**Kick-off: enclosed six-axis arm for parcel sorting**

Our dealers keep losing orders in parcel hubs, where people still lift parcels off a belt and lay them on the sorter. We need a floor-standing, fully enclosed six-axis industrial arm with a suction tool. It works behind a guard. Plan for 1,000 a year.

**Work**
- Payload 7 kg including the tool, at 902 mm from the base axis to the wrist centre. The load's centre may lie 250 mm from the wrist centre and 50 mm off the last axis.
- Parcels up to 6.5 kg hang from the tool. A 4 kg, 200 mm box must stay on at 3 m/s² and 10° off plumb. The cell supplies vacuum at 0.8 bar below atmosphere.
- Base turn at least ±150°. The first three axes reach 200°/s, the last three 350°/s.
- Repeatability ±0.05 mm, as dealers will fit other tools too.

**Place**
- Stand top 250 mm wide and 350 mm deep; cable plugs may overhang at the rear. Four M12 anchors on a 180 mm square, two 8 mm dowels.
- The body is at most 300 mm across, not counting free loops of hose, and at most 55 kg.
- Tool face to ISO 9409-1-31.5-4-M5.
- Dusty halls, wiped down: IP54. Electrical wires run inside, where straps and labels can't catch them.
- The 200 V servo drives stay in a separate cabinet.

**Safety and service**
- No axis may drop when power fails, and the arm must know its position after a month unplugged.
- Dealers service it on site. They must reach the drives' wearing parts with hand tools, and set every axis to zero without measuring equipment.

We have our own machining, grinding, painting and assembly. Our regular suppliers stamp, forge, extrude, cast, mould, print, weld, cut and bend sheet, treat metal and build circuit boards.

**Design reasoning**

**What 7 kg at full stretch asks of each joint**

I split the reach into 30 mm from base axis to shoulder, a 440 mm upper arm, and a 430 mm forearm that lies 40 mm off the elbow axis: 30 + 440 + √(430² + 40²) = 902 mm.

The worst static case is a level, straight arm with the load 250 mm beyond the wrist. About the shoulder the load gives 7 × 9.81 × 1.12 = 77 N m. I estimate 20.5 kg of links and drives centred 450 mm out, which add 90 N m. The shoulder must therefore hold about 167 N m. By the same sum the elbow holds about 67 N m. Axes 4 and 5 need about 18 N m each, and axis 6 needs 7 × 9.81 × 0.05 = 3.4 N m.

**Keeping the shoulder under 300 mm**

The simplest shoulder has motor and reducer in line. The reducer's outer end lies 93 mm from the arm's middle plane, and a 750 W servo adds 126 mm. With 123 mm on the other side that makes 342 mm, which is too wide. So the motor lies lower in the turret, across it, and drives the reducer by a toothed belt with 130 mm centres. The shoulder is then 256 mm across, hose clip included.

The upper arm could hang on one side of the turret, but then belt, reducer and wires would crowd into one cheek. I put it in a fork. The far cheek holds the reducer, and the near one holds a ball bearing on a hollow trunnion that the wires pass through. The two bearings are 125 mm apart, so even the base axis's full 333 N m peak loads them with only 333 / 0.125 = 2.7 kN.

Elbow and wrist repeat this fork. In line, the wrist's 107 mm motor would reach 167 mm from the forearm's middle; on a belt, 96 mm back, it stays within 75 mm.

**Reducers without backlash**

One arcminute of play in a planetary gearbox moves the wrist 902 × 0.00029 = 0.26 mm, five times the allowance. All six axes therefore get strain-wave units with crossed-roller output bearings. Axes 1 and 4 have hollow ones, since the wires run along those axes.

| Axis | Servo | Ratio with belt | Needed, N m | Rated / peak, N m | Speed |
|---|---|---|---|---|---|
| 1 | 750 W | 101 | acceleration only | 137 / 333 | 290°/s |
| 2 | 750 W | 120 | 167 | 178 / 459 | 240°/s |
| 3 | 400 W | 100 | 67 | 87 / 157 | 300°/s |
| 4 | 150 W | 89.8 | 18 | 21 / 57 | 400°/s |
| 5 | 150 W | 80 | 18 | 24 / 43 | 400°/s |
| 6 | 50 W | 50 | 3.4 | 5.9 / 17.9 | 600°/s |

Axis 4 turns its motor fastest: 66.7 × 89.8 = 5,990 rpm, just inside the servo's 6,000. Axis 1 swings about 7 × 1.15² + 7 = 16 kg m², so its peak torque gives 21 rad/s².

Axis 1 has no second bearing. I estimate 635 N m of tilt on it, so its unit carries the next larger roller bearing, good for 849 N m.

The shoulder's output is held by ten M8 on a 46 mm circle. At 20 kN each and a friction of 0.15 they pass 10 × 20 × 0.15 × 23 = 690 N m, against 459. But 20 kN under a 13 mm head on a 9 mm hole presses the A356 with 290 MPa; it yields near 200, so the heads need a steel ring before release.

**Six hollow links**

The links must be stiff, tight and hollow, with rooms wider than their openings. Pressure die casting can't take the sand cores that such rooms need. Milling from solid would cut away most of each block, 6,000 times a year. Gravity die casting in A356 round a sand core suits this volume. The links are then heat treated to T6, machined on their seats and painted. The shape pays with 1.5° of draft and 1.5 mm of stock.

Strength doesn't set the walls. The upper arm's waist is 98 × 102 mm with walls of 6 mm. Taken as an ellipse it has a section modulus of 39,800 mm³, so 459 N m gives 12 MPa, against about 60 in fatigue. Stiffness, threads and pouring decide.

**Covers, plates and turned parts**

Seven domed covers close in the drives and wires. They are injection moulded in PC-ABS, and two pairs are identical, so five tools make them all. Their screws clamp on small collars, which let the foam gasket close from 1.2 to 0.8 mm and no further.

Motor plates and lids are laser-cut steel. The exception is axis 5's sliding bracket, which has an upright lug and is milled from aluminium. Trunnions are turned from C45, so that seal track, bearing seat and circlip groove come from one chucking. Rubber and foam gaskets are die cut.

Servos, reducers, belts, pulleys, bearings, seals and sockets are bought. Every servo has a spring-applied brake and an absolute encoder with a battery-backed turn counter.

**Wires through five turning joints**

One harness climbs from the motor socket and the encoder board at the rear through acetal sleeves in axes 1 to 4, and the last motor's own leads cross axis 5 in the same way. Axis 4 twists the harness most: 180° over 295 mm, or 610° per metre. Robot cables are usually rated to 360° at most, so this run and that of axis 1, with 170° over 325 mm or 520° per metre, need a proven cable or more length. Axes 3 and 5 leave little length along them, so there the wires lie in a coil that winds and unwinds. The elbow's coil must be laid as drawn, or the twist grows.

The vacuum hose runs outside, in clips and a strap, with slack for the wrist.

**The suction tool**

A 56 mm opening at 0.8 bar holds 2,463 mm² × 0.08 MPa = 197 N, three times the weight of a 6.5 kg parcel. The 4 kg box, at 3 m/s² and 10° off plumb, tips with 4 × (3 + 1.7) × 0.1 = 1.9 N m. The foam ring, 68 mm outside and 56 inside, stays shut all round until its load shifts by (34² + 28²) / (4 × 34) = 14 mm, so the pad resists with (197 − 39) × 0.014 = 2.2 N m.

**When an axis overruns**

Axis 1 meets a rubber sleeve on a steel pin 128 mm from the axis. The drive's peak presses it with 333 / 0.128 = 2.6 kN, which the pin bears, as it yields at 4.1 kN. An overrun at full speed bends the pin, and it is renewed. Axes 2, 3 and 5 stop on rubber pads. Axes 4 and 6 have limits in the controller only. Axis 4 still needs a stop, or an overrun can tear its wires.

**Building it and reaching it later**

Assembly goes from the base up. At each fork the reducer enters from the far side, and seal, trunnion and bearing from the near side. Motor and belt follow, then the harness, then the covers.

Belts are tightened by a bolt on axes 1 and 5, and by an eccentric disc on the others. For zeroing, a 5 mm pin goes through the near cheek on axes 2, 3 and 5. Axes 1, 4 and 6 have a pair of notches for a gauge key.

**Check against the brief**

- Payload and reach: the reach is met, 902 mm; 7 kg there isn't shown. The shoulder has only 6% in hand at full stretch, and that rests on estimated masses. They must be worked out from the model; above 178 N m the shoulder needs a larger reducer.
- Load position: met on the last three axes, the shoulder being open. Axis 4 has the least in hand, 21 N m against 18.
- Parcels: met by calculation, though the tilted box has only a sixth in hand; to be tested on real cardboard.
- Base turn and speeds: met, with ±170° for ±150°, at least 240°/s for 200 on the first three axes and 400°/s for 350 on the last three.
- Repeatability: to be tested.
- Stand: met, 210 of 250 mm wide and 308 of 350 mm deep with sockets. Anchors and dowels are as given.
- Body width: met, 256 of 300 mm.
- Mass: met on an estimate of 48.5 of 55 kg, to be weighed.
- Tool face: met, four M5 on 31.5 mm round a 20 mm recess.
- IP54: to be tested. A port in the elbow housing serves for a leak test.
- Wires inside: met.
- Cabinet: met, no drive sits in the arm.
- Holding without power: every motor has a brake, to be tested at full load. On axes 1 to 5 it acts through the belt, so a broken belt lets an axis drop. Every arm must therefore ship with a manual that sets a life for the belts, still to be worked out, and has the links propped before anyone loosens a belt or reaches under them.
- Position after a month: to be tested.
- Service: zeroing is met. Belts 2, 3 and 5 lie under covers. Those of axes 1 and 4 encircle the harness, which must be freed at one end, and for axis 1 the arm is laid down. That work is to be tested. How hand tools reach the reducers, seals and brakes isn't shown and must be planned. Axis 1 misses the target, as hand tools alone don't lift 48.5 kg off the stand: before release, the base must grow taller, so that this motor can be lowered off its seat and taken out with its belt through a larger rear opening while the arm stands, and it must stay stiff enough. The new height, opening and walls, and the wires' way past the motor, have yet to be worked out. The model still has the lower base, whose rear opening is 124 mm high, while the motor with its shaft is 152 mm tall.

Some weak spots stay open. The pads of axes 2, 3 and 5 hold the drives' peak torque, not a crash at full speed, for which they must be enlarged. With the wrist fully back and the flange a whole turn round, the hose winds tightly on the stem, so programs must avoid that corner until the hose is rerouted. With the suction tool, the centre of a 200 mm tall parcel lies 332 mm from the wrist centre. Held out level, a 6.5 kg one would load axis 4 with 6.5 × 9.81 × 0.332 = 21 N m, its whole rating before the tool is added, so such parcels must hang. The forks can trap a hand, hence the guard. The first castings need X-rays at their heavy places.

design.py (build123d, millimetres) builds the pieces and their assembly, and ends with product, the parts list, where each made piece names the folder of its shop programs. Its other words: bodies: what moves as one, the first standing still; joins: how the copies of a body hold; joints: a tree, each at 0 in the pose drawn; couples: gears, screws, belts and cables; order: each copy with the way it comes from, and how far; show: about six seconds of the product at work; stands: false if it is held, hung or bolted down; mounted: what a wall, door or bench holds; yearly: how many are made in a year; spec: the ratings, loads, sizes and flows of such a product; drives: what moves each axis; tools: tool points with their payload; harnesses: wires and cables with their ends, holds and runs, cut to length; tolerances: datums, sizes and fits that matter, by piece. Part 1 of 4:

FILE: design.py
"""Enclosed six-axis arm, 7 kg at 902 mm, with a suction tool for parcels.

The arm reaches along +y. In every link x lies along the bending axes: belts run on the +x side, wires on the -x side.
It is bolted down and works behind a guard: its forks can trap a hand.
"""

import math
from collections import namedtuple
from functools import cache

from build123d import *


# ---------------------------------------------------------------- axes and pose
SHOULDER_Y, SHOULDER_Z = 30, 420  # axis 2, from axis 1 and the floor
UPPER_ARM, ELBOW_OFFSET, FOREARM, WRIST = 440, 40, 430, 80
POSE = {"waist": 0, "shoulder": 11, "elbow": -19, "roll": 0, "bend": 98, "flange": 0}
LIMITS = {"waist": (-170, 170), "shoulder": (-100, 130), "elbow": (-200, 70), "roll": (-180, 180), "bend": (-120, 120), "flange": (-360, 360)}

# ---------------------------------------------------------------- shop sizes
STOCK = 1.5  # left on castings for machining
PRINT = 20  # length of core prints
LEAD = 0.5  # lead-in chamfers
PLAY = 0.04  # comes off pilots and running shafts
PRESS = 0.01  # makes bearing journals and dowel holes tight
GASKET, RUBBER, FOAM = 0.8, 1.0, 1.2  # the gap that a gasket is squeezed to; the sheets under plates and under covers
COVER_WALL, COVER_LAND = 2.2, 1.0  # the land is a straight band round the rim
WELL, WELL_BOSS, WELL_COLLAR = 6.4, 9.6, 5.8  # screw wells of the covers; their collars stand on the casting
PITCH = {3: 0.5, 4: 0.7, 5: 0.8, 6: 1.0, 8: 1.25}
CLEAR = {3: 3.4, 4: 4.5, 5: 5.5, 6: 6.6, 8: 9.0}
HEAD = {3: 5.5, 4: 7.0, 5: 8.5, 6: 10.0, 8: 13.0}
HEX_KEY = {3: 2.5, 4: 3, 5: 4, 6: 5, 8: 6}
WASHER = {3: (3.2, 7, 0.5), 4: (4.3, 9, 0.8), 5: (5.3, 10, 1.0)}
TOOTHED_WASHER, SMALL_TOOTHED_WASHER = (4.3, 8, 0.5), (3.2, 6, 0.4)
NUT, STUD, INSERT = (4, 7, 3.2), (4, 12), (4, 5, 8)

# ---------------------------------------------------------------- drives
Ring = namedtuple("Ring", "circle count screw")
# Servos are built to the arm maker's order. Power and encoder have sockets in the side, or in the end cap where only that can be reached;
# the one in the wrist has flying leads. outlets: from the flange, or across the end cap.
Servo = namedtuple("Servo", "watts frame corner flange pilot bolts shaft shaft_end key length brake encoder wired outlets amps grams")
SERVO_750 = Servo(750, 80, 104, 8, 70, Ring(90, 4, 5), 19, 26, 6, 126, 32, 24, "side", (93, 114), 4.1, 2900)
SERVO_400 = Servo(400, 60, 80, 5.5, 50, Ring(70, 4, 4), 14, 24, 5, 114, 28, 22, "end", (-18, 18), 2.6, 1500)
SERVO_150 = Servo(150, 40, 53, 5, 30, Ring(46, 4, 3), 8, 19, 3, 107, 28, 20, "side", (80, 95), 1.6, 750)
SERVO_50 = Servo(50, 40, 53, 5, 30, Ring(46, 4, 3), 8, 15, 3, 82, 28, 20, "leads", (20, 63), 0.9, 500)
SERVO_PILOT, SHAFT_THREAD = 2.5, (3, 6)  # the last motor's shaft is tapped at its end
POWER_SOCKET, ENCODER_SOCKET = (13.3, 7.3, 6.2), (9.2, 4.6, 3.2)  # Micro-Fit 2x4 and JST GH 6
LEAD_BOOT = (5, 4, 5)  # width, height and length

# Strain-wave units. z = 0 is the flange's face toward the output, which lies at -length; "front" units are screwed from the output side.
# Axes 1 and 4 have no second bearing, so they take the hat type, whose rollers run outside the gear; axis 1 has those of size 40. They bear
# 849 and 187 N m of tilt, against 635 and 130 from weight and inertia at the peak torque of shoulder and elbow.
# The wrist takes flat gear sets, 14 and 12.5 long, a size up for their torque.
Reducer = namedtuple("Reducer", "kind size ratio flange thick bolts body length proud out out_bolts dowel pilot cap shaft shaft_end key bore front")
REDUCER = {
    "waist": Reducer("hat", 32, 100, 167, 28, Ring(158, 12, 5), 122, 17, 4, 110, Ring(54, 12, 6), (5, 45), 110, 14, 45, 62, 5, 36, True),
    "shoulder": Reducer("cup", 32, 120, 138, 12, Ring(125, 12, 6), 113, 45, 4, 80, Ring(46, 10, 8), (5, 33), 100, 3, 19, 34, 6, 0, False),
    "elbow": Reducer("cup", 25, 100, 107, 9, Ring(96, 8, 5), 86, 32, 4, 63, Ring(40, 8, 6), (4, 26), 67, 2, 14, 24, 5, 0, False),
    "roll": Reducer("hat", 20, 50, 90, 21, Ring(84, 12, 3), 78, 17, 4, 70, Ring(42, 8, 4), (4, 30), 70, 9, 30, 46, 3, 21, True),
    "bend": Reducer("flat", 20, 80, 70, 7, Ring(62, 8, 3), 56, 21, 2.5, 46, Ring(22, 8, 4), (4, 18), 48, 2, 8, 19, 3, 0, False),
    "flange": Reducer("flat", 17, 50, 62, 20.5, Ring(54, 8, 3), 48, 4, 1, 40, Ring(30, 4, 4), (5, 15.75), 38, 2, 8, 0, 3, 0, True),
}
ROLLER_CIRCLE = {"waist": 133}  # the others run on the output's own diameter
# The wave generator of axis 6 is keyed to the motor's shaft, and a screw draws the floor of its hub onto the shaft's end (2 kN against 33 N of thrust).
# The screw goes in through the output's middle, which the tool flange then closes. The generator runs clear of cover and flexspline by the gap.
GENERATOR_HUB, GENERATOR_FLOOR, GENERATOR_GAP, GENERATOR_ACCESS = 14, 3, 1, 8
DOWEL_LENGTH, DOWEL_SUNK = 8, 4
DOWEL_SLOT = 1  # the turret is centred by its pilot alone: its dowel lies in a radial slot, so much longer than wide, and sets only the angle
O_RING, O_GROOVE = 1.5, (1.15, 2.0)  # cord; depth and width of its groove

# Toothed belts: pitch, teeth at the motor and at the reducer, width of belt and pulley, centre distance, set screw
Stage = namedtuple("Stage", "pitch pinion wheel belt width centres screw")
STAGE = {
    "waist": Stage(5, 40, 40, 15, 18, 80, 4),
    "shoulder": Stage(5, 30, 30, 15, 18, 130, 4),
    "elbow": Stage(5, 20, 20, 9, 12, 150, 4),
    "roll": Stage(3, 25, 44, 9, 12, 47.9, 3),
    "bend": Stage(3, 28, 28, 6, 9, 96, 3),
}
SERVO = {"waist": SERVO_750, "shoulder": SERVO_750, "elbow": SERVO_400, "roll": SERVO_150, "bend": SERVO_150, "flange": SERVO_50}

# Motor plates, with the motor at the origin and y toward the reducer. They leave the reducer's pulley and both spans of the belt open.
Plate = namedtuple("Plate", "thick width back ahead corner screw slots")
PLATE = {
    "waist": Plate(6.35, 108, 44, 40, 10, 5, [(x, y) for x in (-47, 47) for y in (-20, 20)]),
    "shoulder": Plate(6.35, 108, 40, 40, 10, 5, [(x, y) for x in (-47, 47) for y in (-20, 20)]),
    "elbow": Plate(4.76, 83, 30, 30, 18, 4, [(x, y) for x in (-36, 36) for y in (-11, 11)]),
    "roll": Plate(3.04, 42, 33, 21, 5, 3, [(-11, -26), (11, -26), (27, -6)]),
    "bend": Plate(5, 46, 34, 35, 5, 3, [(x, y) for x in (-17, 17) for y in (-27, 28)]),
}
ROLL_EAR = (35, -14, 3)  # how far it reaches, from and to
SLOT_TRAVEL = 3
# A bolt draws back the plates of axes 1 and 5; an eccentric disc, turned by a pin key, pushes back the others.
CAM, CAM_THICK, CAM_KEY_HOLE = 16, 3.04, (3, 5.5)
CAM_AT = {"shoulder": (0, PLATE["shoulder"].ahead + CAM / 2), "elbow": (0, PLATE["elbow"].ahead + CAM / 2), "roll": (31, ROLL_EAR[2] + CAM / 2)}
WAIST_RIB, WAIST_TENSION_GAP, WAIST_TENSION_THREAD = (58, 8), 3.5, 9
TENSION_HEIGHT, TENSION_LUG, TENSION_GAP = 10.5, (12, 6, 14.5), 4
TENSION_BLOCK, TENSION_SCREWS = (34, 8, 6), [(-12, 0), (12, 0)]

# Forks of axes 2, 3 and 5, as distances from the arm's middle plane: the gap, the inner link's hub, the reducer's seat, the covers' seams,
# the face under the output screws. The near cheek holds lip, oil seal and bearing round a hollow trunnion.
# The bearing is pressed onto its trunnion on the bench. The reducer locates the link, so the outer ring floats, greased, in an H7 seat (0 to 0.05 of play).
# circlip: the groove, the ring's thickness, the groove's width, the land beyond it
Fork = namedtuple("Fork", "gap hub seat seam near wall opening lip seal collar bearing circlip bolts bore")
FORK = {
    "shoulder": Fork(65, 63.5, 78, 90, 108, 21, 60, 2.5, 7, 85, (80, 100, 10), (78.6, 2, 2.2, 3.4), Ring(68, 6, 4), 36),
    "elbow": Fork(59, 57.5, 68, 77, 77, 28, 51, 2, 5, 75, (70, 90, 10), (68.7, 1.5, 1.6, 2.4), Ring(59, 4, 4), 44),
    "bend": Fork(35, 34, 51, 58, 48, 26, 30, 1.5, 4, 48, (45, 58, 7), (44, 1.5, 1.6, 2.5), Ring(36.5, 4, 3), 25),
}
TRUNNION_SPIGOT, TRUNNION_SINK = 4, 1.5  # the screw heads lie so far under its end
# Acetal sleeves line every joint that the wires pass: bore, outside, flange, length
SLEEVE = {"waist": (29, 33, 45, 79), "shoulder": (32, 36.1, 79, 34), "elbow": (40, 44.1, 69, 30), "roll": (16, 19, 34, 65), "bend": (22, 25.1, 44, 15)}
SLEEVE_FLANGE = 2
# The sleeve of axis 5 has a floor: the last motor's leads come out through it, are tied to it, and coil on it under the cover.
LEAD_HOLE, LEAD_TIE, LEAD_TIE_HOLES, LEAD_ANGLE = (8, (4.5, -4.5)), (-3.5, -4.5), (2.8, 7), 25
TIE_SHEET, TIE_WIDTH, TIE_TONGUE, TIE_HEEL = 2.28, 18, 24, 4.5  # bent brackets that hold the harness on axes 1 and 4
TIE_FOOT, TIE_SCREWS = {"waist": 41, "roll": 26}, [(0, -4.5), (0, 4.5)]
TIE_MOUNT = (16, 9, 6.5)

# Zeroing: a 5 mm gauge pin goes through the near cheek into the next link, with axes 2 and 3 at 0 and axis 5 at 90 degrees;
# a set screw then closes the hole. At 0 on axes 1, 4 and 6, a stepped gauge key lies in a notch on each side of the joint
ZERO_PIN, ZERO_PLUG, ZERO_NOTCH = 5, 6, (4, 5)
ZERO_AT = {"shoulder": (0, 55), "elbow": (50.5, 0), "bend": (0, 34)}  # y and z from the axis
NOTCH_RADIUS = {"waist": (91.5, 86.5), "roll": (51.5, 49.5), "flange": (34.5, 20.5)}  # on the fixed and on the turning side
FLANGE_NOTCH = 22  # degrees from the dowel hole

# ---------------------------------------------------------------- base
FOOT, FOOT_THICK, ANCHOR_SQUARE, ANCHOR_HOLE = 210, 20, 180, 13.5
BASE_TOP, BASE_DECK, BASE_DECK_THICK, BASE_WALL = 230.5, 174, 14, 9
TOWER = [(100, 10), (97, 165), (93, 220)]  # radius, height
BOX_WIDTH, BOX_TOP, BOX_BACK = 154, 174, 175
BOTTOM_Y, BOTTOM_OPENING, BOTTOM_PLATE, BOTTOM_RECESS = -34, (114, 184), (138, 208, 1.9), 5.5
# the waist motor and its belt come out through the bottom opening, with the arm hoisted off its stand and laid down
BOTTOM_SCREWS = [(x, y) for x in (-63, 63) for y in (-70, 0, 70)] + [(0, -98), (0, 98)]
PANEL_Z, PANEL_OPENING, PANEL = 89, (104, 124), (130, 150, 4.76)
PANEL_SCREWS = [(x, y) for x in (-58.5, 58.5) for y in (-62, 0, 62)]
Socket = namedtuple("Socket", "at flange holes barrel tail pins")  # MIL-DTL-5015 box receptacles, shells 28 and 20
MOTOR_SOCKET, SIGNAL_SOCKET = Socket((-23, -34), 51, 39.7, 44, 41, (1, 6, 12, 18)), Socket((29, -34), 38, 29.4, 32, 29, (1, 5, 11))
SOCKET_TAIL, EARTH_LUG = 12.5, 0.8
BOARD, BOARD_AT, BOARD_HOLES, STANDOFF = (90, 40, 1.6), (0, 38), [(x, y) for x in (-40, 40) for y in (-15, 15)], 10
BATTERY, BATTERY_AT = (14.5, 50), (8, 2)
EARTH_SCREWS = {"earth": (-11, 0), "bond": (11, 0), "panel bond": (-22, 0), "service bond": (22, 0)}  # on the rib, one for each lug
PANEL_STUD = (-34, 4)
# Four M8 swivel eye bolts lift the arm, folded to -25 degrees on axis 2 and 70 on axis 3, where its mass lies between them; they come out for work.
EYE_BOLTS, EYE_BOSS, BOSS_TOP = [(way * x, y) for way in (-1, 1) for x, y in ((58, -158), (61, 88))], 22, 194
WAIST_SEAL, ROLL_SEAL = (125, 170, 13), (80, 95, 8)
SEAL_RING, SEAL_RING_GRIP = {"waist": (117, WAIST_SEAL[0], 12), "roll": (76, ROLL_SEAL[0], 11)}, 0.08  # hardened tracks, shrunk onto the necks
# The turret's lug meets a sleeve on a ductile pin. The pin stays straight under the drive's peak (2.6 of 4.1 kN);
# an overrun at full speed and load (165 J) bends it by 25 degrees, and it is renewed.
STOP_RADIUS, STOP_PIN, STOP_NECK, STOP_SUNK, STOP_BOSS = 128, (18, 64), (12, 21), 26, 42
STOP_BUFFER, STOP_LUG, STOP_LUG_ROOT = (11.5, 22, 20), (20, 22), 48
STOP_PAD, SMALL_PAD, WRIST_PAD = (40, 24, 6), (20, 24, 4), (24, 12, 3)  # stops of axes 2, 3 and 5


def row(at, width, depth, side, full=0.55):
    """A section that is symmetric both ways, by its half sizes."""
    return (at, -width, width, -depth, depth, side, side, full)


# Rows: place along the link; from and to across; from and to in depth; how far each side's rounding runs in; fullness (0.55 is an ellipse).
# ---------------------------------------------------------------- turret
TURRET_FOOT, TURRET_FLOOR, TURRET_DECK, TURRET_WALL, TURRET_SLOPE = 232, 229, 341, 6, 57
TURRET_SOLE, TURRET_WELL = 241, (72, 108)  # top of the floor that carries the arm; the well in it for output screws and wires
TURRET_STOP, TURRET_STOPS = 59.5, (104, 120)  # seats of the pads: from the arm's middle at its limits, and along it
TURRET_ROWS = [
    (230, -86, 86, -87, 87, 85, 85, 0.55),
    (241, -95, 101, -95, 95, 87, 87, 0.56),
    (254, -102, 113, -100, 100, 88, 88, 0.57),
    (278, -106, 121, -103, 103, 88, 88, 0.57),
    (312, -107, 122, -99, 104, 84, 80, 0.57),
    (346, -107, 122, -76, 104, 76, 60, 0.56),
    (382, -106, 122, -52, 104, 72, 42, 0.55),
    (408, -105, 122, -44, 104, 72, 36, 0.55),
    (SHOULDER_Z, -105, 122, -44, 104, 72, 36, 0.55),
]
CAP_ROOT, CAP_RADIUS, CAP_HEIGHT, CAP_FLAT = 69, 61, 15, 38
CAP_SCREWS = Ring(111, 4, 3)
SHOULDER_PLATE_X = 86
SHOULDER_SCREWS = [(30, 486), (-46.5, 370), (92, 370), (-72, 300), (75, 300), (0, 242)]
SERVICE_Z, SERVICE_OPENING, SERVICE_PLATE = 301, (70, 54), (94, 78, 3.04)
SERVICE_SCREWS, SERVICE_STUD = [(x, y) for x in (-41, 41) for y in (-27, 27)], (20, -14)
DECK_PLUG, HAND_PLUG = 65, 50  # holes for driver and fingers

# ---------------------------------------------------------------- upper arm, z from axis 2
ARM_ROWS = [row(0, 54, 58, 36, 0.6), row(75, 52, 54, 38, 0.6), row(140, 49, 51, 38, 0.6), row(200, 50, 51, 38, 0.6), row(231, 61, 52, 38, 0.58),
            row(261, 90, 53, 33, 0.56), row(284, 98, 54, 28), row(345, 98, 56, 27), row(410, 98, 59, 27), row(UPPER_ARM, 98, 59, 27)]
ARM_ROOM = [row(20, 47, 50, 31, 0.6), row(75, 46, 48, 32, 0.6), row(140, 43, 45, 32, 0.6), row(201, 44, 45, 32, 0.6), row(233, 54, 46, 32, 0.58),
            (262, -67, 59, -47, 47, 24, 16, 0.58), (284, -67, 59, -48, 48, 12, 8, 0.58), (330, -66, 59, -50, 50, 10, 8, 0.58)]
BARREL_WAIST, BARREL_END, BARREL_FLARE = 62, 70, (32, 55)
ARM_ROOT, ARM_WALL = 335, 4
# room for the folded forearm, behind and in front: radius, distance along axis 4
ARM_SCOOPS = ([(57.5, 34), (57.5, 130)], [(62, 96), (62, 100), (55.5, 125), (53, 139), (53, 240)])
ARM_STOPS = ((58, 75), (53.5, 165))  # seats of the rear and the front pad, likewise
ARM_WINDOW = (80, 268, 392)
ARM_SCREWS = [(0, 490), (-50, 406), (50, 406), (-48.5, 352), (48.5, 352), (-47, 295), (47, 295)]

# ---------------------------------------------------------------- elbow housing, y from axis 3; across is z here
ELBOW_BACK, ELBOW_NOSE, ELBOW_BULKHEAD, ELBOW_WALL, ELBOW_HUB = -52, 125, (70, 80), 5, 100
ELBOW_HUB_WALL = 8  # the near hub is cored out to this, so that its rim is no heavier than its face
ELBOW_SEAM = (ELBOW_BACK, -48, 86, -54, 54, 54, 52, 0.62)
ELBOW_ROWS = [(ELBOW_BACK - STOCK, *ELBOW_SEAM[1:]), (-25, -55, 92, -55, 55, 55, 53, 0.62), (5, -58, 94, -55, 55, 55, 54, 0.61), (48, -53, 94, -55, 55, 55, 54, 0.59),
              (72, -44, 93, -54, 54, 58, 53, 0.58), (97, -21, 92, -53, 53, 55, 52, 0.56), (114, -13, 92, -52, 52, 51, 51, 0.55), (ELBOW_NOSE + STOCK, -12, 92, -52, 52, 51, 51, 0.55)]
ELBOW_DOME, ELBOW_VENT = 34, 8
ELBOW_SCREWS = [(x, z) for x in (-45, 45) for z in (-10, 52)]
ROLL_PLATE_Y = 48
TEST_PORT, TEST_PORT_WELL, TEST_PORT_WALL = (-41.5, 1, 72), 9, 8  # a sunk screw closes the port for the leak test

# ---------------------------------------------------------------- forearm, y from axis 3 along axis 4
FOREARM_START, FOREARM_FLOOR, FOREARM_ROOT = 126.5, 128, 373
FOREARM_SOLE, FOREARM_WELL = 134, 54
BEND_STOP = (35, 60)  # seats of the pads: from axis 6 at the limits of axis 5, and along it
# the belt side is 10 wider than the wire side, for the reducer
FOREARM_ROWS = [row(FOREARM_START - STOCK, 50, 50, 49), row(178, 48, 48, 47), (222, -45, 49, -46, 46, 40, 40, 0.58), (252, -51, 61, -45, 45, 32, 32, 0.57),
                (280, -62, 72, -44, 44, 24, 24, 0.55), (305, -65, 75, -43, 43, 22, 22, 0.55), *((y, -65, 75, -40, 40, 21, 21, 0.55) for y in (400, FOREARM))]
FOREARM_ROOM = [row(FOREARM_SOLE, 44.5, 44.5, 43.5), row(178, 43, 43, 42), (222, -40, 44, -41, 41, 35, 35, 0.58), (252, -40, 48, -40, 40, 24, 22, 0.58),
                (280, -39, 43, -39, 39, 12, 10, 0.58), (365, -39, 43, -36, 36, 10, 10, 0.58)]
FOREARM_WINDOW = (52, 268, 398)
FOREARM_SCREWS = [(462.5, 0), (392, -33), (392, 33), (285, -33), (285, 33)]

# ---------------------------------------------------------------- wrist, z from axis 5, the flange at -z
WRIST_NOSE, ADAPTER = 47.5, 6
WRIST_ROWS = [row(-WRIST_NOSE - STOCK, 34, 33.5, 33), row(-28, 36, 33.5, 32, 0.6), row(0, 39, 33.5, 28, 0.66), row(24, 36, 33, 26, 0.68), row(38.5, 30, 29, 24, 0.64), row(48.5, 19, 19, 17, 0.58)]
WRIST_TOP, WRIST_CROWN = 47, 90
WRIST_HUB, WRIST_ROOM, WRIST_ROOM_END = 62, (43, 24.5), (39, 42)
WRIST_CHANNEL = (4.5, 6, 28)  # for the motor's leads: depth, width, end
FLANGE, FLANGE_THICK, FLANGE_RECESS, FLANGE_SPIGOT = 40, 8, (20, 4), (14, 2)  # ISO 9409-1-31.5-4-M5
# Its four screws stand in two opposite pairs, so their 16 kN press on the axis: the face stays shut up to 80 N m, against 32
FLANGE_PAIR = 16.5
TOOL_BOLTS, TOOL_DOWEL_HOLE = Ring(31.5, 4, 5), 5  # so much of the dowel hole stays open for the tool's own pin

# ---------------------------------------------------------------- suction tool
STEM, STEM_FOOT, STEM_LENGTH = 20, 5, 110
STEM_SUNK, STEM_SCREWS = 8, Ring(11, 2, 5)  # the stem's end sits in the head, and two screws keep it from turning
# 197 N at 0.8 bar of vacuum: three times a hanging 6.5 kg parcel. A 4 kg, 200 mm box is carried within 12 degrees of plumb, at 3.5 m/s2 at most.
SUCTION_HEAD, SUCTION_ROOM, SUCTION_PAD = (70, 34), (50, 16), (68, 56, 8)
PORT, PORT_Z, PORT_ANGLE = (9.73, 0.907), 10, 10  # G1/8
HOSE = 8
# P-clips hold the hose, screwed to a brass insert in the shoulder cover and under a bracket on the forearm
CLIP_BAND, HOSE_CLIP, HOSE_BOSS = 1.2, (10, 9), 11  # the clip: from its screw to the hose, and its width
HOSE_REACH, HOSE_SPLAY = 28, 10  # the bracket reaches past the wrist cover; its clip leads the hose out round the wrist
STRAP_Z, STRAP = 342, (1, 5)

ALONG_Y = Plane((0, 0, 0), x_dir=(1, 0, 0), z_dir=(0, 1, 0))
ELBOW_AXES = Plane((0, 0, 0), x_dir=(0, 0, 1), z_dir=(0, 1, 0))


# ================================================================ shapes
def side(x, y=0, z=0, way=None):
    """A plane that looks to one side of the arm; its y is the link's z."""
    way = way or math.copysign(1, x)
    return Plane((x, y, z), x_dir=(0, way, 0), z_dir=(way, 0, 0))


def level(z, y=0, way=1):
    """A plane that looks up or down."""
    return Plane((0, y, z), x_dir=(way, 0, 0), z_dir=(0, 0, way))


def ahead(y, z=0, way=1):
    """A plane that looks forward or back; its y is the link's z."""
    return Plane((0, y, z), x_dir=(-way, 0, 0), z_dir=(0, way, 0))


def shifted(plane, x, y, z=0):
    return Plane(plane.from_local_coords((x, y, z)), x_dir=plane.x_dir, z_dir=plane.z_dir)


def polar(radius, degrees):
    return (radius * math.cos(math.radians(degrees)), radius * math.sin(math.radians(degrees)))


def ring(bolts):
    """Evenly spaced holes that straddle the x axis."""
    return [polar(bolts.circle / 2, (k + 0.5) * 360 / bolts.count) for k in range(bolts.count)]


def rod(d, z0, z1, plane=Plane.XY, at=(0, 0)):
    return Solid.make_cylinder(d / 2, z1 - z0, shifted(plane, *at, z0))


def cone(d0, d1, z0, z1, plane=Plane.XY, at=(0, 0)):
    return Solid.make_cone(d0 / 2, d1 / 2, z1 - z0, shifted(plane, *at, z0))


def slab(width, height, z0, z1, plane=Plane.XY, corner=0, at=(0, 0)):
    face = Face.make_rect(width, height)
    face = face.fillet_2d(corner, face.vertices()) if corner else face
    return Solid.extrude(shifted(plane, *at, z0) * face, plane.z_dir * (z1 - z0))


def spun(points, plane=Plane.XY):
    """The solid that an outline of (radius, z) sweeps about the plane's normal."""
    face = Face(Wire.make_polygon([plane.from_local_coords((r, 0, z)) for r, z in points]))
    return Solid.revolve(face, 360, Axis(plane.origin, plane.z_dir))


def outline(plane, at, u0, u1, v0, v1, side0, side1, full):
    """A link's section: flat in front and behind, rounded at both sides."""
    v, half = (v0 + v1) / 2, (v1 - v0) / 2

    def quarter(u, inward, up):
        spots = [(u, v), (u, v + up * full * half), (u + inward * (1 - full), v + up * half), (u + inward, v + up * half)]
        return [plane.from_local_coords((*spot, at)) for spot in spots]

    a, b, c, d = quarter(u1, -side1, 1), quarter(u0, side0, 1)[::-1], quarter(u0, side0, -1), quarter(u1, -side1, -1)[::-1]
    return Wire([Edge.make_bezier(*a), Edge.make_line(a[3], b[0]), Edge.make_bezier(*b), Edge.make_bezier(*c), Edge.make_line(c[3], d[0]), Edge.make_bezier(*d)])


def even(rows, step):
    """Rows at even steps, on curves that pass through the given ones and never overshoot them."""
    steps = [math.hypot(b[0] - a[0], max(abs(v - u) for u, v in zip(a[1:5], b[1:5]))) for a, b in zip(rows, rows[1:])]
    rates = [[(v - u) / h for u, v in zip(a, b)] for a, b, h in zip(rows, rows[1:], steps)]
    slopes = [rates[0], *([2 * p * q / (p + q) if p * q > 0 else 0 for p, q in zip(a, b)] for a, b in zip(rates, rates[1:])), rates[-1]]
    out, count = [], min(max(round(sum(steps) / step), 12), 32)
    for i in range(count):
        s, k = i * sum(steps) / (count - 1), 0
        while k < len(steps) - 1 and s > steps[k]:
            s, k = s - steps[k], k + 1
        t, h = s / steps[k], steps[k]
        out.append([(1 + 2 * t) * (1 - t) ** 2 * a + t * (1 - t) ** 2 * h * p + t * t * (3 - 2 * t) * b + t * t * (t - 1) * h * q
                    for a, b, p, q in zip(rows[k], rows[k + 1], slopes[k], slopes[k + 1])])
    return out


def inset(rows, wall):
    """The rows of the room behind a wall."""
    out = []
    for k, r in enumerate(rows):
        a, b = rows[max(k - 1, 0)], rows[min(k + 1, len(rows) - 1)]
        edges = [r[i] + wall * math.hypot(1, (b[i] - a[i]) / (b[0] - a[0])) * (1 if i % 2 else -1) for i in range(1, 5)]
        out.append((r[0], *edges, r[5] - edges[0] + r[1], r[6] + edges[1] - r[2], r[7]))
    return out


def body(rows, plane=Plane.XY, wall=0, knuckle=False, step=13):
    """A smooth solid through rows; a knuckle closes its far end round the next axis."""
    rows = inset(even(rows, step), wall)
    sections = [outline(plane, *r) for r in rows]
    solid = Solid.make_loft(sections)
    if not knuckle:
        return solid
    axis = Axis(plane.from_local_coords((0, (rows[-1][3] + rows[-1][4]) / 2, rows[-1][0])), plane.x_dir)
    rim = [edge for edge in sections[-1].edges() if (edge.center() - axis.position).dot(plane.y_dir) > 0]
    faces = solid.faces().sort_by(Axis(plane.origin, plane.z_dir))[:-1]
    return Solid(Shell([*faces, *(Face.revolve(edge, 180, axis) for edge in rim)]))


# ================================================================ machined features
# Each lies on a plane that looks at the tool. face: a flat seat, round or oblong; seat: a round recess over a hole of "inner";
# pocket: an oblong recess; spigot: a round neck, cleared out to "inner"; spot: a spot face; back: a face behind a hole of "inner";
# notch: a slot in a rim, which runs out along x by "inner"; slot: a closed one, drawn out along x by "inner".
Cut = namedtuple("Cut", "kind plane size depth spots inner through fit", defaults=(0, ((0, 0),), 0, False, False))


def cutters(cut):
    """What a feature takes away."""
    plane, size, depth = cut.plane, cut.size, cut.depth
    if cut.kind == "face":
        return [slab(*size, 0, 2 * STOCK, plane)] if isinstance(size, tuple) else [rod(size, 0, 2 * STOCK, plane)]
    if cut.kind == "pocket":
        return [slab(*size[:2], -depth, STOCK, plane, size[2])]
    if cut.kind == "spigot":
        r, wide = size / 2, cut.inner / 2
        return [spun([(r - LEAD, 0), (r, -LEAD), (r, -depth), (wide, -depth), (wide, 0)], plane)]
    if cut.kind == "back":
        return [rod(size, -depth - 2 * STOCK, -depth, plane)]
    if cut.kind == "notch":
        return [rod(size, -depth, STOCK, plane) + slab(cut.inner, size, -depth, STOCK, plane, at=(cut.inner / 2, 0))]
    if cut.kind == "slot":
        return [slab(cut.inner, size, -depth, 0, plane, at=(x, y)) + [rod(size, -depth, 0, plane, (x + end * cut.inner / 2, y)) for end in (-1, 1)] for x, y in cut.spots]
    if cut.kind == "spot":
        return [rod(size, 0, depth, plane, at) for at in cut.spots]
    r = size / 2
    if cut.kind == "seat" and cut.fit:
        wall = [(r + LEAD, 0), (r, -LEAD), (r, -depth), (0, -depth)]
    elif cut.kind == "tap" and not cut.through:
        core, floor = r - PITCH[size] / 2, -depth - 2 * PITCH[size]
        wall = [(r, 0), (r, -depth), (core, -depth), (core, floor), (0, floor - 0.6 * core)]
    else:
        wall = [(r, 0), (r, -depth), (0, -depth)]
    return [spun([(0, 0), *wall], shifted(plane, *at)) for at in cut.spots]


def machined(cuts):
    """Cuts the features out of the part that is being built."""
    for kinds in (("face", "back"), ("seat", "pocket", "spigot"), ("spot", "notch"), ("drill", "tap"), ("ream", "slot")):
        if tools := [tool for cut in cuts.values() if cut.kind in kinds for tool in cutters(cut)]:
            add(tools, mode=Mode.SUBTRACT, clean=False)


def cored(cuts):
    """The cores of the seats, smaller by the stock."""
    seats = [cut for cut in cuts.values() if cut.kind == "seat"]
    return [rod(c.size - 2 * STOCK, -c.depth + (-2 * STOCK if c.through else STOCK), 2 * STOCK, c.plane) for c in seats]


def flange_holes(joint):
    """The wrist's reducer is screwed in pairs beside the flats of its motor."""
    bolts = REDUCER[joint].bolts
    return [polar(bolts.circle / 2, a + b) for a in range(0, 360, 90) for b in (-13, 13)] if joint == "flange" else ring(bolts)


def output_holes(joint):
    """The tool flange is screwed in two opposite gaps between its own four threads, and dowelled in a third."""
    bolts = REDUCER[joint].out_bolts
    return [polar(bolts.circle / 2, a + b) for a in (90, 270) for b in (-FLANGE_PAIR, FLANGE_PAIR)] if joint == "flange" else ring(bolts)


def output_cuts(joint, face, wall, slot=0):
    """Pilot, dowel and screw holes where a link lies on a reducer's output."""
    r = REDUCER[joint]
    kind, width = ("slot", r.dowel[0] + PLAY) if slot else ("ream", r.dowel[0])
    return {
        "output pilot": Cut("seat", face.offset(r.proud - 1), r.out, r.proud - 1, fit=True),
        "output screws": Cut("drill", face, CLEAR[r.out_bolts.screw], wall + STOCK, output_holes(joint), through=True),
        "output dowel": Cut(kind, face, width, DOWEL_LENGTH - DOWEL_SUNK + 0.5, [(r.dowel[1], 0)], inner=slot),
    }


def zero_notch(face, outward, radius):
    return Cut("notch", Plane(face.origin + Vector(outward) * radius, x_dir=outward, z_dir=face.z_dir), *ZERO_NOTCH, inner=10)


def zero_seat(joint, x, y=0, z=0):
    return side(-x, y + ZERO_AT[joint][0], z + ZERO_AT[joint][1])


def cheek_cuts(joint, y, z):
    """The two cheeks of a fork: the reducer's seat in the far one, seal and bearing in the near one."""
    f, r = FORK[joint], REDUCER[joint]
    lip = f.collar + 4
    return {
        "reducer recess": Cut("seat", side(f.seam, y, z), r.flange + 1, f.seam - f.seat, inner=r.body),
        "reducer pilot": Cut("seat", side(f.seat, y, z), r.body, f.seat - f.gap, through=True, fit=True),
        "reducer threads": Cut("tap", side(f.seat, y, z), r.bolts.screw, f.seat - f.gap, flange_holes(joint), through=True),
        "bearing seat": Cut("seat", side(-f.near, y, z), f.bearing[1], f.near - f.gap - f.lip, inner=lip, fit=True),
        "seal lip": Cut("seat", side(-f.gap - f.lip, y, z), lip, f.lip, through=True),
        "zero pin guide": Cut("ream", zero_seat(joint, f.near, y, z), ZERO_PIN, f.near - f.gap, through=True),
        "zero plug thread": Cut("tap", zero_seat(joint, f.near, y, z), ZERO_PLUG, ZERO_PLUG + 2),
    }


def hub_cuts(joint, near_wall, sunk=1):
    """The link inside a fork: the reducer's output on the far side, the trunnion on the near side."""
    f, r = FORK[joint], REDUCER[joint]
    out = f.seat - r.length
    return {
        "reducer room": Cut("seat", side(f.hub), r.body + 2, f.hub - out - r.proud + 1, inner=r.out),
        **output_cuts(joint, side(out), out - f.wall),
        "trunnion pilot": Cut("seat", side(-f.hub), f.opening, near_wall, through=True, fit=True),
        "trunnion threads": Cut("tap", side(-f.hub), f.bolts.screw, near_wall, ring(f.bolts), through=True),
        "zero pin hole": Cut("ream", zero_seat(joint, f.hub), ZERO_PIN, ZERO_PIN),
        "faces under the output screws": Cut("spot", side(f.wall, way=-1), HEAD[r.out_bolts.screw] + 0.5, sunk + 1, output_holes(joint)),
    }


F2, F3, F5 = FORK.values()
R1, R2, R3, R4, R5, R6 = REDUCER.values()
WAIST_OUT = BASE_DECK + R1.thick + R1.length
WAIST_MOTOR = level(BASE_DECK + R1.thick - R1.shaft_end - 8, -STAGE["waist"].centres)
SHOULDER_MOTOR = side(SHOULDER_PLATE_X, 0, SHOULDER_Z - math.sqrt(STAGE["shoulder"].centres ** 2 - SHOULDER_Y**2))
ELBOW_MOTOR = side(F3.seat, 0, UPPER_ARM - STAGE["elbow"].centres)
ROLL_OUT = ELBOW_BULKHEAD[1] + R4.thick + R4.length
ROLL_MOTOR = ahead(ROLL_PLATE_Y, ELBOW_OFFSET - STAGE["roll"].centres)
BEND_MOTOR = Plane((F5.seat, FOREARM - STAGE["bend"].centres, 0), x_dir=(0, 0, -1), z_dir=(1, 0, 0))
TENSION_SEAT = shifted(BEND_MOTOR, 0, -PLATE["bend"].back - TENSION_GAP - TENSION_BLOCK[1] / 2)
BOTTOM_SEAT, PANEL_SEAT = level(BOTTOM_RECESS, BOTTOM_Y, -1), ahead(-BOX_BACK, PANEL_Z, -1)
CAP_SEAT, SERVICE_SEAT, ELBOW_SEAT = side(-F2.near, SHOULDER_Y, SHOULDER_Z), side(-F2.near, 0, SERVICE_Z), ahead(ELBOW_BACK, 0, -1)
TEST_PORT_SEAT = side(*TEST_PORT)
HAND_HOLE = ahead(-99.5, 283, -1)  # behind the plugs of the shoulder motor
WAIST_POSTS = level(WAIST_MOTOR.origin.Z + PLATE["waist"].thick, WAIST_MOTOR.origin.Y, -1)
ROLL_POSTS = ahead(ROLL_PLATE_Y + PLATE["roll"].thick, ROLL_MOTOR.origin.Z, -1)
ROLL_POST_SPOTS = [(-x, y) for x, y in (*PLATE["roll"].slots, CAM_AT["roll"])]
WAIST_RIB_SEAT = ahead(WAIST_MOTOR.origin.Y - PLATE["waist"].back - WAIST_TENSION_GAP - WAIST_RIB[1], WAIST_MOTOR.origin.Z + PLATE["waist"].thick / 2, -1)
TIE_SEAT = {"turret": side(-78, 18, 314), "upper arm": side(-69, 0, 352), "forearm": side(38, 280, 0, -1), "cheek": side(-42, 369, 12)}
FOREARM_EARTH = shifted(TIE_SEAT["forearm"], -2, -17)
BRACKET_SEAT = {"waist": Plane((0, 47, 72), x_dir=(0, -1, 0), z_dir=(0, 0, -1)), "roll": Plane((0, 27, 70), x_dir=(0, 0, -1), z_dir=(0, -1, 0))}
HOSE_SEAT = {"forearm": shifted(level(43), 48, 330), "turret": Plane((123, 10, 328), x_dir=(0, 0, -1), z_dir=(1, 0, 0))}


def tie_cuts(name):
    return {f"{name} tie seat": Cut("spot", TIE_SEAT[name], 20, 2), f"{name} tie thread": Cut("tap", TIE_SEAT[name], 3, 6)}


def bracket_cuts(joint):
    return {"tie bracket seat": Cut("spot", BRACKET_SEAT[joint], 23, 2, [(2, 0)]), "tie bracket threads": Cut("tap", BRACKET_SEAT[joint], 3, 7, TIE_SCREWS)}


def cam_cuts(joint, seat):
    depth = FORK[joint].seam - seat.origin.X
    return {"tension cam seat": Cut("spot", seat, CAM + SLOT_TRAVEL + 1, depth + 1, [CAM_AT[joint]]), "tension cam thread": Cut("tap", seat, 3, 5.8, [CAM_AT[joint]])}


ANCHORS = [(x * ANCHOR_SQUARE / 2, y * ANCHOR_SQUARE / 2) for x in (-1, 1) for y in (-1, 1)]
BASE_CUTS = {
    "foot": Cut("face", level(0, (FOOT / 2 - BOX_BACK) / 2, -1), (FOOT + 6, FOOT / 2 + BOX_BACK + 8)),
    "bottom recess": Cut("pocket", level(0, BOTTOM_Y, -1), (BOTTOM_PLATE[0] + 2, BOTTOM_PLATE[1] + 2, 26), BOTTOM_RECESS, inner=BOTTOM_OPENING[0]),
    "bottom threads": Cut("tap", BOTTOM_SEAT, 4, 7, BOTTOM_SCREWS),
    "anchor holes": Cut("drill", level(0, 0, -1), ANCHOR_HOLE, FOOT_THICK, ANCHORS, through=True),
    "dowel holes": Cut("ream", level(0, 0, -1), 8, 9, [(-ANCHOR_SQUARE / 2, 0), (ANCHOR_SQUARE / 2, 0)]),
    "motor posts": Cut("spot", WAIST_POSTS, 18, 3, PLATE["waist"].slots),
    "motor post threads": Cut("tap", WAIST_POSTS, 5, 12, PLATE["waist"].slots),
    **bracket_cuts("waist"),
    "top": Cut("face", level(BASE_TOP), 2 * TOWER[-1][0] + 8, inner=WAIST_SEAL[1]),
    "zero notch": zero_notch(level(BASE_TOP), (-1, 0, 0), NOTCH_RADIUS["waist"][0]),
    "seal seat": Cut("seat", level(BASE_TOP), WAIST_SEAL[1], WAIST_SEAL[2], inner=R1.flange + 1, fit=True),
    "reducer recess": Cut("seat", level(BASE_TOP - WAIST_SEAL[2]), R1.flange + 1, BASE_TOP - WAIST_SEAL[2] - BASE_DECK, inner=R1.pilot),
    "reducer pilot": Cut("seat", level(BASE_DECK), R1.pilot, BASE_DECK_THICK, through=True, fit=True),
    "reducer threads": Cut("tap", level(BASE_DECK), R1.bolts.screw, BASE_DECK_THICK, flange_holes("waist"), through=True),
    "stop pin hole": Cut("ream", level(BOSS_TOP, -STOP_RADIUS), STOP_PIN[0], STOP_SUNK),
    "eye bolt faces": Cut("spot", level(BOSS_TOP - STOCK), EYE_BOSS + 1, 3, EYE_BOLTS),
    "eye bolt threads": Cut("tap", level(BOSS_TOP - STOCK), 8, 16, EYE_BOLTS),
    "anchor faces": Cut("spot", level(FOOT_THICK - 1), 25, 3, ANCHORS),
    "panel seat": Cut("face", PANEL_SEAT, (BOX_WIDTH + 6, BOX_TOP + 12)),
    "panel threads": Cut("tap", PANEL_SEAT, 4, 7.5, PANEL_SCREWS),
    "faces on the rib": Cut("spot", WAIST_RIB_SEAT, 10, 2, [(0, 0), *EARTH_SCREWS.values()]),
    "tension bolt hole": Cut("drill", WAIST_RIB_SEAT, CLEAR[4], WAIST_RIB[1], through=True),
    "earth threads": Cut("tap", WAIST_RIB_SEAT, 4, WAIST_RIB[1], list(EARTH_SCREWS.values()), through=True),
}
TURRET_NECK = level(WAIST_OUT - R1.proud + 1, 0, -1)
TURRET_CUTS = {
    "neck end": Cut("face", TURRET_NECK, WAIST_SEAL[0] + 6, inner=R1.out),
    "seal ring seat": Cut("spigot", TURRET_NECK, SEAL_RING["waist"][0] + SEAL_RING_GRIP, TURRET_FOOT - TURRET_NECK.origin.Z, inner=186),
    "zero notch": zero_notch(level(TURRET_FOOT, 0, -1), (-1, 0, 0), NOTCH_RADIUS["waist"][1]),
    **output_cuts("waist", level(WAIST_OUT, 0, -1), TURRET_FLOOR - WAIST_OUT, DOWEL_SLOT),
    "wire way": Cut("seat", level(WAIST_OUT, 0, -1), 38, TURRET_FLOOR + 1 - WAIST_OUT, through=True),
    "cover seat": Cut("face", side(F2.seam, 10, 365), (200, 270)),
    "cap seat": Cut("face", side(-F2.near, 22, 370), (146, 230)),
    **cheek_cuts("shoulder", SHOULDER_Y, SHOULDER_Z),
    "motor plate seat": Cut("pocket", SHOULDER_MOTOR.offset(F2.seam - SHOULDER_PLATE_X), (110, 85, 10), F2.seam - SHOULDER_PLATE_X, inner=60),
    "motor plate threads": Cut("tap", SHOULDER_MOTOR, 5, 10, PLATE["shoulder"].slots),
    **cam_cuts("shoulder", SHOULDER_MOTOR),
    "cover threads": Cut("tap", side(F2.seam), 3, 6, SHOULDER_SCREWS[1:]),
    "cap threads": Cut("tap", CAP_SEAT, 3, 6, ring(CAP_SCREWS)),
    "service plate threads": Cut("tap", SERVICE_SEAT, 4, 7, SERVICE_SCREWS),
    **tie_cuts("turret"),
    "hand hole face": Cut("seat", HAND_HOLE.offset(4), HAND_PLUG + 4, 4, inner=HAND_PLUG),
    "hand hole": Cut("seat", HAND_HOLE, HAND_PLUG, 8, through=True),
    "plug hole": Cut("seat", level(TURRET_DECK), DECK_PLUG, TURRET_WALL, through=True),
    "faces under the output screws": Cut("spot", level(TURRET_FLOOR), 10.5, 2, output_holes("waist")),
}
ARM_CUTS = {
    "far cover seat": Cut("face", side(F3.seam, 0, 372), (122, 264)),
    "near cover seat": Cut("face", side(-F3.seam, 0, 372), (122, 264)),
    "far barrel end": Cut("face", side(F2.hub), 2 * BARREL_END + 4, inner=R2.body),
    "near barrel end": Cut("face", side(-F2.hub), 2 * BARREL_END + 4, inner=F2.opening),
    **hub_cuts("shoulder", 11),
    **cheek_cuts("elbow", 0, UPPER_ARM),
    "motor plate seat": Cut("pocket", ELBOW_MOTOR.offset(F3.seam - F3.seat), (84, 66, 18), F3.seam - F3.seat, inner=40),
    "motor plate threads": Cut("tap", ELBOW_MOTOR, 4, 7.5, PLATE["elbow"].slots),
    **cam_cuts("elbow", ELBOW_MOTOR),
    "far cover threads": Cut("tap", side(F3.seam), 3, 6, ARM_SCREWS[1:]),
    "near cover threads": Cut("tap", side(-F3.seam), 3, 6, ARM_SCREWS),
    **tie_cuts("upper arm"),
}
ELBOW_CUTS = {
    "far hub": Cut("face", side(F3.hub), ELBOW_HUB + 4, inner=R3.body),
    "near hub": Cut("face", side(-F3.hub), ELBOW_HUB + 18, inner=F3.opening),
    **hub_cuts("elbow", 9),
    "test port well": Cut("spot", TEST_PORT_SEAT, TEST_PORT_WELL, 9),
    "test port thread": Cut("tap", TEST_PORT_SEAT, 4, TEST_PORT_WALL, through=True),
    "nose": Cut("face", ahead(ELBOW_NOSE, ELBOW_OFFSET), 110, inner=ROLL_SEAL[1]),
    "zero notch": zero_notch(ahead(ELBOW_NOSE, ELBOW_OFFSET), (1, 0, 0), NOTCH_RADIUS["roll"][0]),
    "seal seat": Cut("seat", ahead(ELBOW_NOSE, ELBOW_OFFSET), ROLL_SEAL[1], ROLL_SEAL[2], inner=R4.flange + 1, fit=True),
    "reducer recess": Cut("seat", ahead(ELBOW_NOSE - ROLL_SEAL[2], ELBOW_OFFSET), R4.flange + 1, ELBOW_NOSE - ROLL_SEAL[2] - ELBOW_BULKHEAD[1], inner=R4.pilot),
    "reducer pilot": Cut("seat", ahead(ELBOW_BULKHEAD[1], ELBOW_OFFSET), R4.pilot, ELBOW_BULKHEAD[1] - ELBOW_BULKHEAD[0] + 2, inner=54, fit=True),
    "reducer threads": Cut("tap", ahead(ELBOW_BULKHEAD[1], ELBOW_OFFSET), R4.bolts.screw, ELBOW_BULKHEAD[1] - ELBOW_BULKHEAD[0], flange_holes("roll"), through=True),
    "cover seat": Cut("face", shifted(ELBOW_SEAT, 0, 20), (114, 142)),
    "cover threads": Cut("tap", ELBOW_SEAT, 3, 6, ELBOW_SCREWS),
    "motor posts": Cut("spot", ROLL_POSTS, 10, 2, ROLL_POST_SPOTS),
    "motor post threads": Cut("tap", ROLL_POSTS, 3, 7.5, ROLL_POST_SPOTS),
    **bracket_cuts("roll"),
}
FOREARM_NECK = ahead(ROLL_OUT - R4.proud + 1, 0, -1)

FOREARM_CUTS = {
    "far cover seat": Cut("face", side(F5.seam, 355), (240, 92)),
    "near cover seat": Cut("face", side(-F5.near, 355), (240, 92)),
    **cheek_cuts("bend", FOREARM, 0),
    "motor bracket seat": Cut("pocket", shifted(BEND_MOTOR, 0, -7, F5.seam - F5.seat), (48, 92, 7), F5.seam - F5.seat),
    "motor bracket threads": Cut("tap", BEND_MOTOR, 3, 6, PLATE["bend"].slots),
    "tension block threads": Cut("tap", TENSION_SEAT, 3, 7, TENSION_SCREWS),
    "far cover threads": Cut("tap", side(F5.seam), 3, 6, FOREARM_SCREWS[1:]),
    "near cover threads": Cut("tap", side(-F5.near), 3, 6, [(-y, z) for y, z in FOREARM_SCREWS]),
    **tie_cuts("forearm"),
    **tie_cuts("cheek"),
    "earth face": Cut("spot", FOREARM_EARTH, 10, 2),
    "earth thread": Cut("tap", FOREARM_EARTH, 4, 8),
    "hose bracket seat": Cut("spot", HOSE_SEAT["forearm"], TIE_WIDTH + 1, 2),
    "hose bracket threads": Cut("tap", HOSE_SEAT["forearm"], 3, 7, TIE_SCREWS),
    "neck end": Cut("face", FOREARM_NECK, ROLL_SEAL[0] + 6, inner=R4.out),
    "seal ring seat": Cut("spigot", FOREARM_NECK, SEAL_RING["roll"][0] + SEAL_RING_GRIP, FOREARM_START - FOREARM_NECK.origin.Y, inner=106),
    "zero notch": zero_notch(ahead(FOREARM_START, 0, -1), (1, 0, 0), NOTCH_RADIUS["roll"][1]),
    **output_cuts("roll", ahead(ROLL_OUT, 0, -1), FOREARM_FLOOR - ROLL_OUT),
    "wire way": Cut("seat", ahead(ROLL_OUT, 0, -1), 30, FOREARM_FLOOR + 1 - ROLL_OUT, through=True),
    "face under the output screws": Cut("back", ahead(ROLL_OUT, 0, -1), 50, FOREARM_FLOOR - ROLL_OUT, inner=30),
    "plug hole": Cut("seat", ahead(FOREARM_ROOT), HAND_PLUG, FOREARM_ROOT - FOREARM_ROOM[-1][0], through=True),
}
WRIST_CUTS = {
    "far hub": Cut("face", side(F5.hub), WRIST_HUB + 4, inner=R5.body),
    "near hub": Cut("face", side(-F5.hub), WRIST_HUB + 22, inner=F5.opening),
    **hub_cuts("bend", F5.hub - WRIST_ROOM[0] / 2, F5.wall - WRIST_ROOM[0] / 2),
    "nose": Cut("face", level(-WRIST_NOSE, 0, -1), 72, inner=R6.flange),
    "zero notch": zero_notch(level(-WRIST_NOSE, 0, -1), (*polar(1, -FLANGE_NOTCH), 0), NOTCH_RADIUS["flange"][0]),
    "adapter seat": Cut("seat", level(-WRIST_NOSE, 0, -1), R6.flange, ADAPTER, inner=WRIST_ROOM[0], fit=True),
    "reducer threads": Cut("tap", level(ADAPTER - WRIST_NOSE, 0, -1), R6.bolts.screw, 8, flange_holes("flange")),
}


# ================================================================ castings
Casting = namedtuple("Casting", "outer core prints")  # what the die forms; the sand core; those parts of it that lie in the die
DRAFT = 1.5


def united(solids):
    for solid in solids:
        add(solid, clean=False)


def hubs(d, fork):
    """Both hubs of a link that turns in a fork, with their draft."""
    end = fork.hub + STOCK
    return spun([(0, -end), (d / 2, -end), (d / 2 + end * math.tan(math.radians(DRAFT)), 0), (d / 2, end), (0, end)], Plane.YZ)


def zero_boss(joint, height):
    """An ear on a link's near hub, for the zero pin."""
    return cone(12 + 2 * height * math.tan(math.radians(2 * DRAFT)), 12, STOCK - height, STOCK, zero_seat(joint, FORK[joint].hub))


def bracket_boss(joint, length):
    return slab(length, TIE_WIDTH + 2, -11, STOCK, BRACKET_SEAT[joint], 4, (5 - length / 2, 0))


def upright_boss(d, foot, at):
    return cone(d + 2 * (BOSS_TOP - foot) * math.tan(math.radians(DRAFT)), d, foot, BOSS_TOP, at=at)


def finished(casting, cuts):
    with BuildPart() as link:
        add(casting.outer, clean=False)
        add(casting.core, mode=Mode.SUBTRACT, clean=False)
        machined(cuts)
    return link.part


def base_casting():
    under_deck, top = BASE_DECK - BASE_DECK_THICK, BASE_TOP + STOCK
    recess, under_seal = (R1.flange + 1) / 2, BASE_TOP - WAIST_SEAL[2] - 5
    with BuildPart() as outer:
        with BuildSketch(ahead(0, -STOCK, -1)) as box:
            Trapezoid(BOX_WIDTH, BOX_TOP + STOCK, 90 - DRAFT, align=(Align.CENTER, Align.MIN))
            fillet(box.vertices().group_by(Axis.Y)[-1], 14)
        extrude(amount=BOX_BACK + STOCK)
        with BuildSketch(level(-STOCK)):
            RectangleRounded(FOOT, FOOT, 15)
        extrude(amount=FOOT_THICK + STOCK, taper=2 * DRAFT)
        add(spun([(0, TOWER[0][1]), *TOWER, (TOWER[-1][0] - 0.5, top), (0, top)]))
        add(upright_boss(STOP_BOSS, BOX_TOP - 2, (0, -STOP_RADIUS)))
        add([upright_boss(EYE_BOSS, FOOT_THICK - 2 if y > 0 else BOX_TOP - 8, (x, y)) for x, y in EYE_BOLTS])
        webs = [polar(TOWER[1][0], math.degrees(math.atan2(y, x))) for x, y in EYE_BOLTS if y > 0]  # from the front bosses to the tower
        add([cone(EYE_BOSS + 7, EYE_BOSS - 2, FOOT_THICK - 2, BOSS_TOP - 2 * STOCK, at=at) for at in webs])
    prints = [slab(*BOTTOM_OPENING, -PRINT, 20, corner=16, at=(0, BOTTOM_Y)), slab(BOX_WIDTH + 10, BOX_TOP + 20, STOCK, PRINT, PANEL_SEAT),
              rod(WAIST_SEAL[1] - 2 * STOCK, BASE_TOP, BASE_TOP + PRINT)]
    with BuildPart() as core:
        add(cone(2 * (TOWER[0][0] - BASE_WALL), 2 * (TOWER[1][0] - BASE_WALL), 17, under_deck))
        add(slab(BOX_WIDTH - 2 * BASE_WALL - 6, BOX_BACK - 52, 17, under_deck, corner=8, at=(0, -(BOX_BACK + 28) / 2)))
        add(slab(*BOTTOM_OPENING, -PRINT, 20, corner=16, at=(0, BOTTOM_Y)))
        add(slab(*PANEL_OPENING, -16, PRINT, PANEL_SEAT, 8))
        add(spun([(0, BASE_DECK + STOCK), (recess + 2, BASE_DECK + STOCK), (recess + 1, under_seal), (0, under_seal)]))
        add([*cored(BASE_CUTS), *prints])
        add([rod(14, -30, STOCK, WAIST_POSTS, at) for at in PLATE["waist"].slots], mode=Mode.SUBTRACT)
        add([slab(WAIST_RIB[0], 38, -WAIST_RIB[1], STOCK, WAIST_RIB_SEAT, 5, (0, 12)), bracket_boss("waist", 56)], mode=Mode.SUBTRACT)
    return Casting(outer.part, core.part, prints)


def make_base():
    return finished(base_casting(), BASE_CUTS)


@cache
def turret_skin(wall=0):
    return body(TURRET_ROWS, wall=wall, knuckle=True)


def slope(limit, away=TURRET_SLOPE):
    """The face of the turret that the upper arm nears at a limit of axis 2; its y runs along the arm."""
    way = math.copysign(1, limit)
    arm = Plane(Pos(0, SHOULDER_Y, SHOULDER_Z) * Rot(-limit, 0, 0))
    return Plane(arm.from_local_coords((0, way * away, 0)), x_dir=(way, 0, 0), z_dir=arm.y_dir * -way)


SHOULDER_STOPS = [shifted(slope(limit, TURRET_STOP), 0, along) for limit, along in zip(LIMITS["shoulder"], TURRET_STOPS)]


def turret_gap(wall=0):
    """The room between the turret's cheeks: over the deck and its two slopes."""
    width, deck = 2 * (F2.gap + wall), TURRET_DECK - wall
    corners = []
    for limit, y in zip(LIMITS["shoulder"], (-118, 118)):
        face = slope(limit).offset(-wall)
        rise = face.y_dir.Z / face.y_dir.Y
        corners.append([(y, face.origin.Z + (y - face.origin.Y) * rise), (face.origin.Y + (deck - face.origin.Z) / rise, deck)])
    with BuildPart() as gap:
        with BuildSketch(Plane.YZ):
            Polygon(*corners[0], *corners[1][::-1], (118, SHOULDER_Z + 90), (-118, SHOULDER_Z + 90), align=None)
        extrude(amount=width / 2, both=True)
        floor = [e for e in gap.edges() if abs(e.center().X) > 1 and e.center().Z < deck + 1 and abs(e.center().Y) < 117]
        fillet(floor, 5 + wall)
        length, width = (size + 2 + 2 * wall for size in STOP_PAD[:2])
        add(slab(length, width, -wall, 5, SHOULDER_STOPS[1], 6))  # the front pad is sunk
        if not wall:
            add(slab(length, width, -8, 0, SHOULDER_STOPS[0], 6), mode=Mode.SUBTRACT)  # the rear pad stands on a wedge
    return gap.part


def turret_casting():
    near, cheek = side(0, SHOULDER_Y, SHOULDER_Z, -1), F2.gap + F2.lip + F2.seal + F2.bearing[2] + 2
    gap, walled, neck = turret_gap(), turret_gap(TURRET_WALL), rod(SEAL_RING["waist"][0] + 2 * STOCK, -17, STOCK, TURRET_NECK)
    with BuildPart() as outer:
        add(turret_skin(), clean=False)
        add(neck, clean=False)
        with BuildSketch(Plane(near.origin, x_dir=near.y_dir, z_dir=near.x_dir)):  # drum under the cap
            with BuildLine():
                bulge = ThreePointArc((CAP_ROOT, F2.gap - 2), (CAP_ROOT - 2, 86), (CAP_RADIUS, F2.near + STOCK))
                Polyline(bulge @ 1, (0, F2.near + STOCK), (0, F2.gap - 2), bulge @ 0)
            make_face()
        revolve(axis=Axis(near.origin, near.z_dir), clean=False)
        with BuildSketch(SERVICE_SEAT.offset(STOCK)) as pad:  # under the service plate, drafted both ways from the parting
            a, b = SERVICE_PLATE[0] / 2 + 1, SERVICE_PLATE[1] / 2 + 1
            ridge = b + a * math.tan(math.radians(DRAFT))
            Polygon((-a, -b), (0, -ridge), (a, -b), (a, b), (0, ridge), (-a, b), align=None)
            fillet([v for v in pad.vertices() if abs(v.X) > 1], 13)
        extrude(amount=-24 - STOCK, clean=False)
        lug = ahead(84, TURRET_FOOT + 1 + STOP_LUG[1] / 2)  # meets the stop
        with BuildSketch(lug):
            RectangleRounded(*STOP_LUG, 3)
        extrude(amount=STOP_RADIUS + 5 - lug.origin.Y, taper=DRAFT, clean=False)
        with BuildSketch(lug):
            RectangleRounded(STOP_LUG_ROOT + 12, STOP_LUG[1] - 1, 3)
        with BuildSketch(lug.offset(32)):
            RectangleRounded(STOP_LUG[0] - 4, STOP_LUG[1] - 4, 3)
        loft(clean=False)
    prints = [slab(206, 276, STOCK, 45, TURRET_CUTS["cover seat"].plane), slab(150, 236, STOCK, PRINT, TURRET_CUTS["cap seat"].plane), gap,
              rod(180, TURRET_NECK.origin.Z - TURRET_ROWS[0][0], PRINT, TURRET_NECK) - neck, rod(HAND_PLUG + 4 - 2 * STOCK, STOCK, PRINT, HAND_HOLE),
              rod(HAND_PLUG - 2 * STOCK, -2, PRINT, HAND_HOLE)]
    with BuildPart() as core:
        add(turret_skin(TURRET_WALL), clean=False)
        add(slab(190, 240, TURRET_SOLE, SHOULDER_Z - 30, at=(-20, 0)), mode=Mode.INTERSECT, clean=False)
        add(cone(*TURRET_WELL, TURRET_FLOOR + 1, TURRET_SOLE + 1), clean=False)
        add(walled, mode=Mode.SUBTRACT, clean=False)
        add([rod(F2.bearing[1] + 14, F2.gap, F2.near, near), rod(R2.flange + 4, -F2.seam, -F2.gap, near)], mode=Mode.SUBTRACT, clean=False)
        add([slab(22, 44, -10, 1, TIE_SEAT["turret"], 6, (0, 10)), rod(HAND_PLUG + 12, -8, 4, HAND_HOLE)], mode=Mode.SUBTRACT, clean=False)
        add([rod(13, -15, 1, SHOULDER_MOTOR, at) for at in PLATE["shoulder"].slots], mode=Mode.SUBTRACT, clean=False)
        add(slab(34, 28, cheek, F2.near - 6, near, 4, (4, -52)), clean=False)  # wire way into the cap
        add(slab(*SERVICE_OPENING, -20, PRINT, SERVICE_SEAT, 8), clean=False)
        add(slab(SERVO_750.frame + 2, SERVO_750.frame + 3, -20, PRINT, SHOULDER_MOTOR, 8), clean=False)
        united([*cored(TURRET_CUTS), *prints])
    return Casting(outer.part, core.part, prints)


def make_turret():
    return finished(turret_casting(), TURRET_CUTS)


@cache
def arm_skin(wall=0):
    return body(ARM_ROWS, wall=wall, knuckle=True)


FOLDED = [Pos(0, 0, UPPER_ARM) * Rot(-limit, 0, 0) * Pos(0, 0, ELBOW_OFFSET) for limit in LIMITS["elbow"]]  # axis 4 at the limits of axis 3
REAR_STOP = Plane(FOLDED[0] * level(*ARM_STOPS[0], -1).location)
FRONT_STOP = Plane(FOLDED[1] * level(-ARM_STOPS[1][0], ARM_STOPS[1][1]).location)


def arm_scoops(wall=0):
    """Room for the elbow housing and the forearm at both limits of axis 3."""
    return [spun([(0, scoop[0][1]), *((r + wall, y) for r, y in scoop), (0, scoop[-1][1])], Plane(place * ahead(0).location)) for scoop, place in zip(ARM_SCOOPS, FOLDED)]
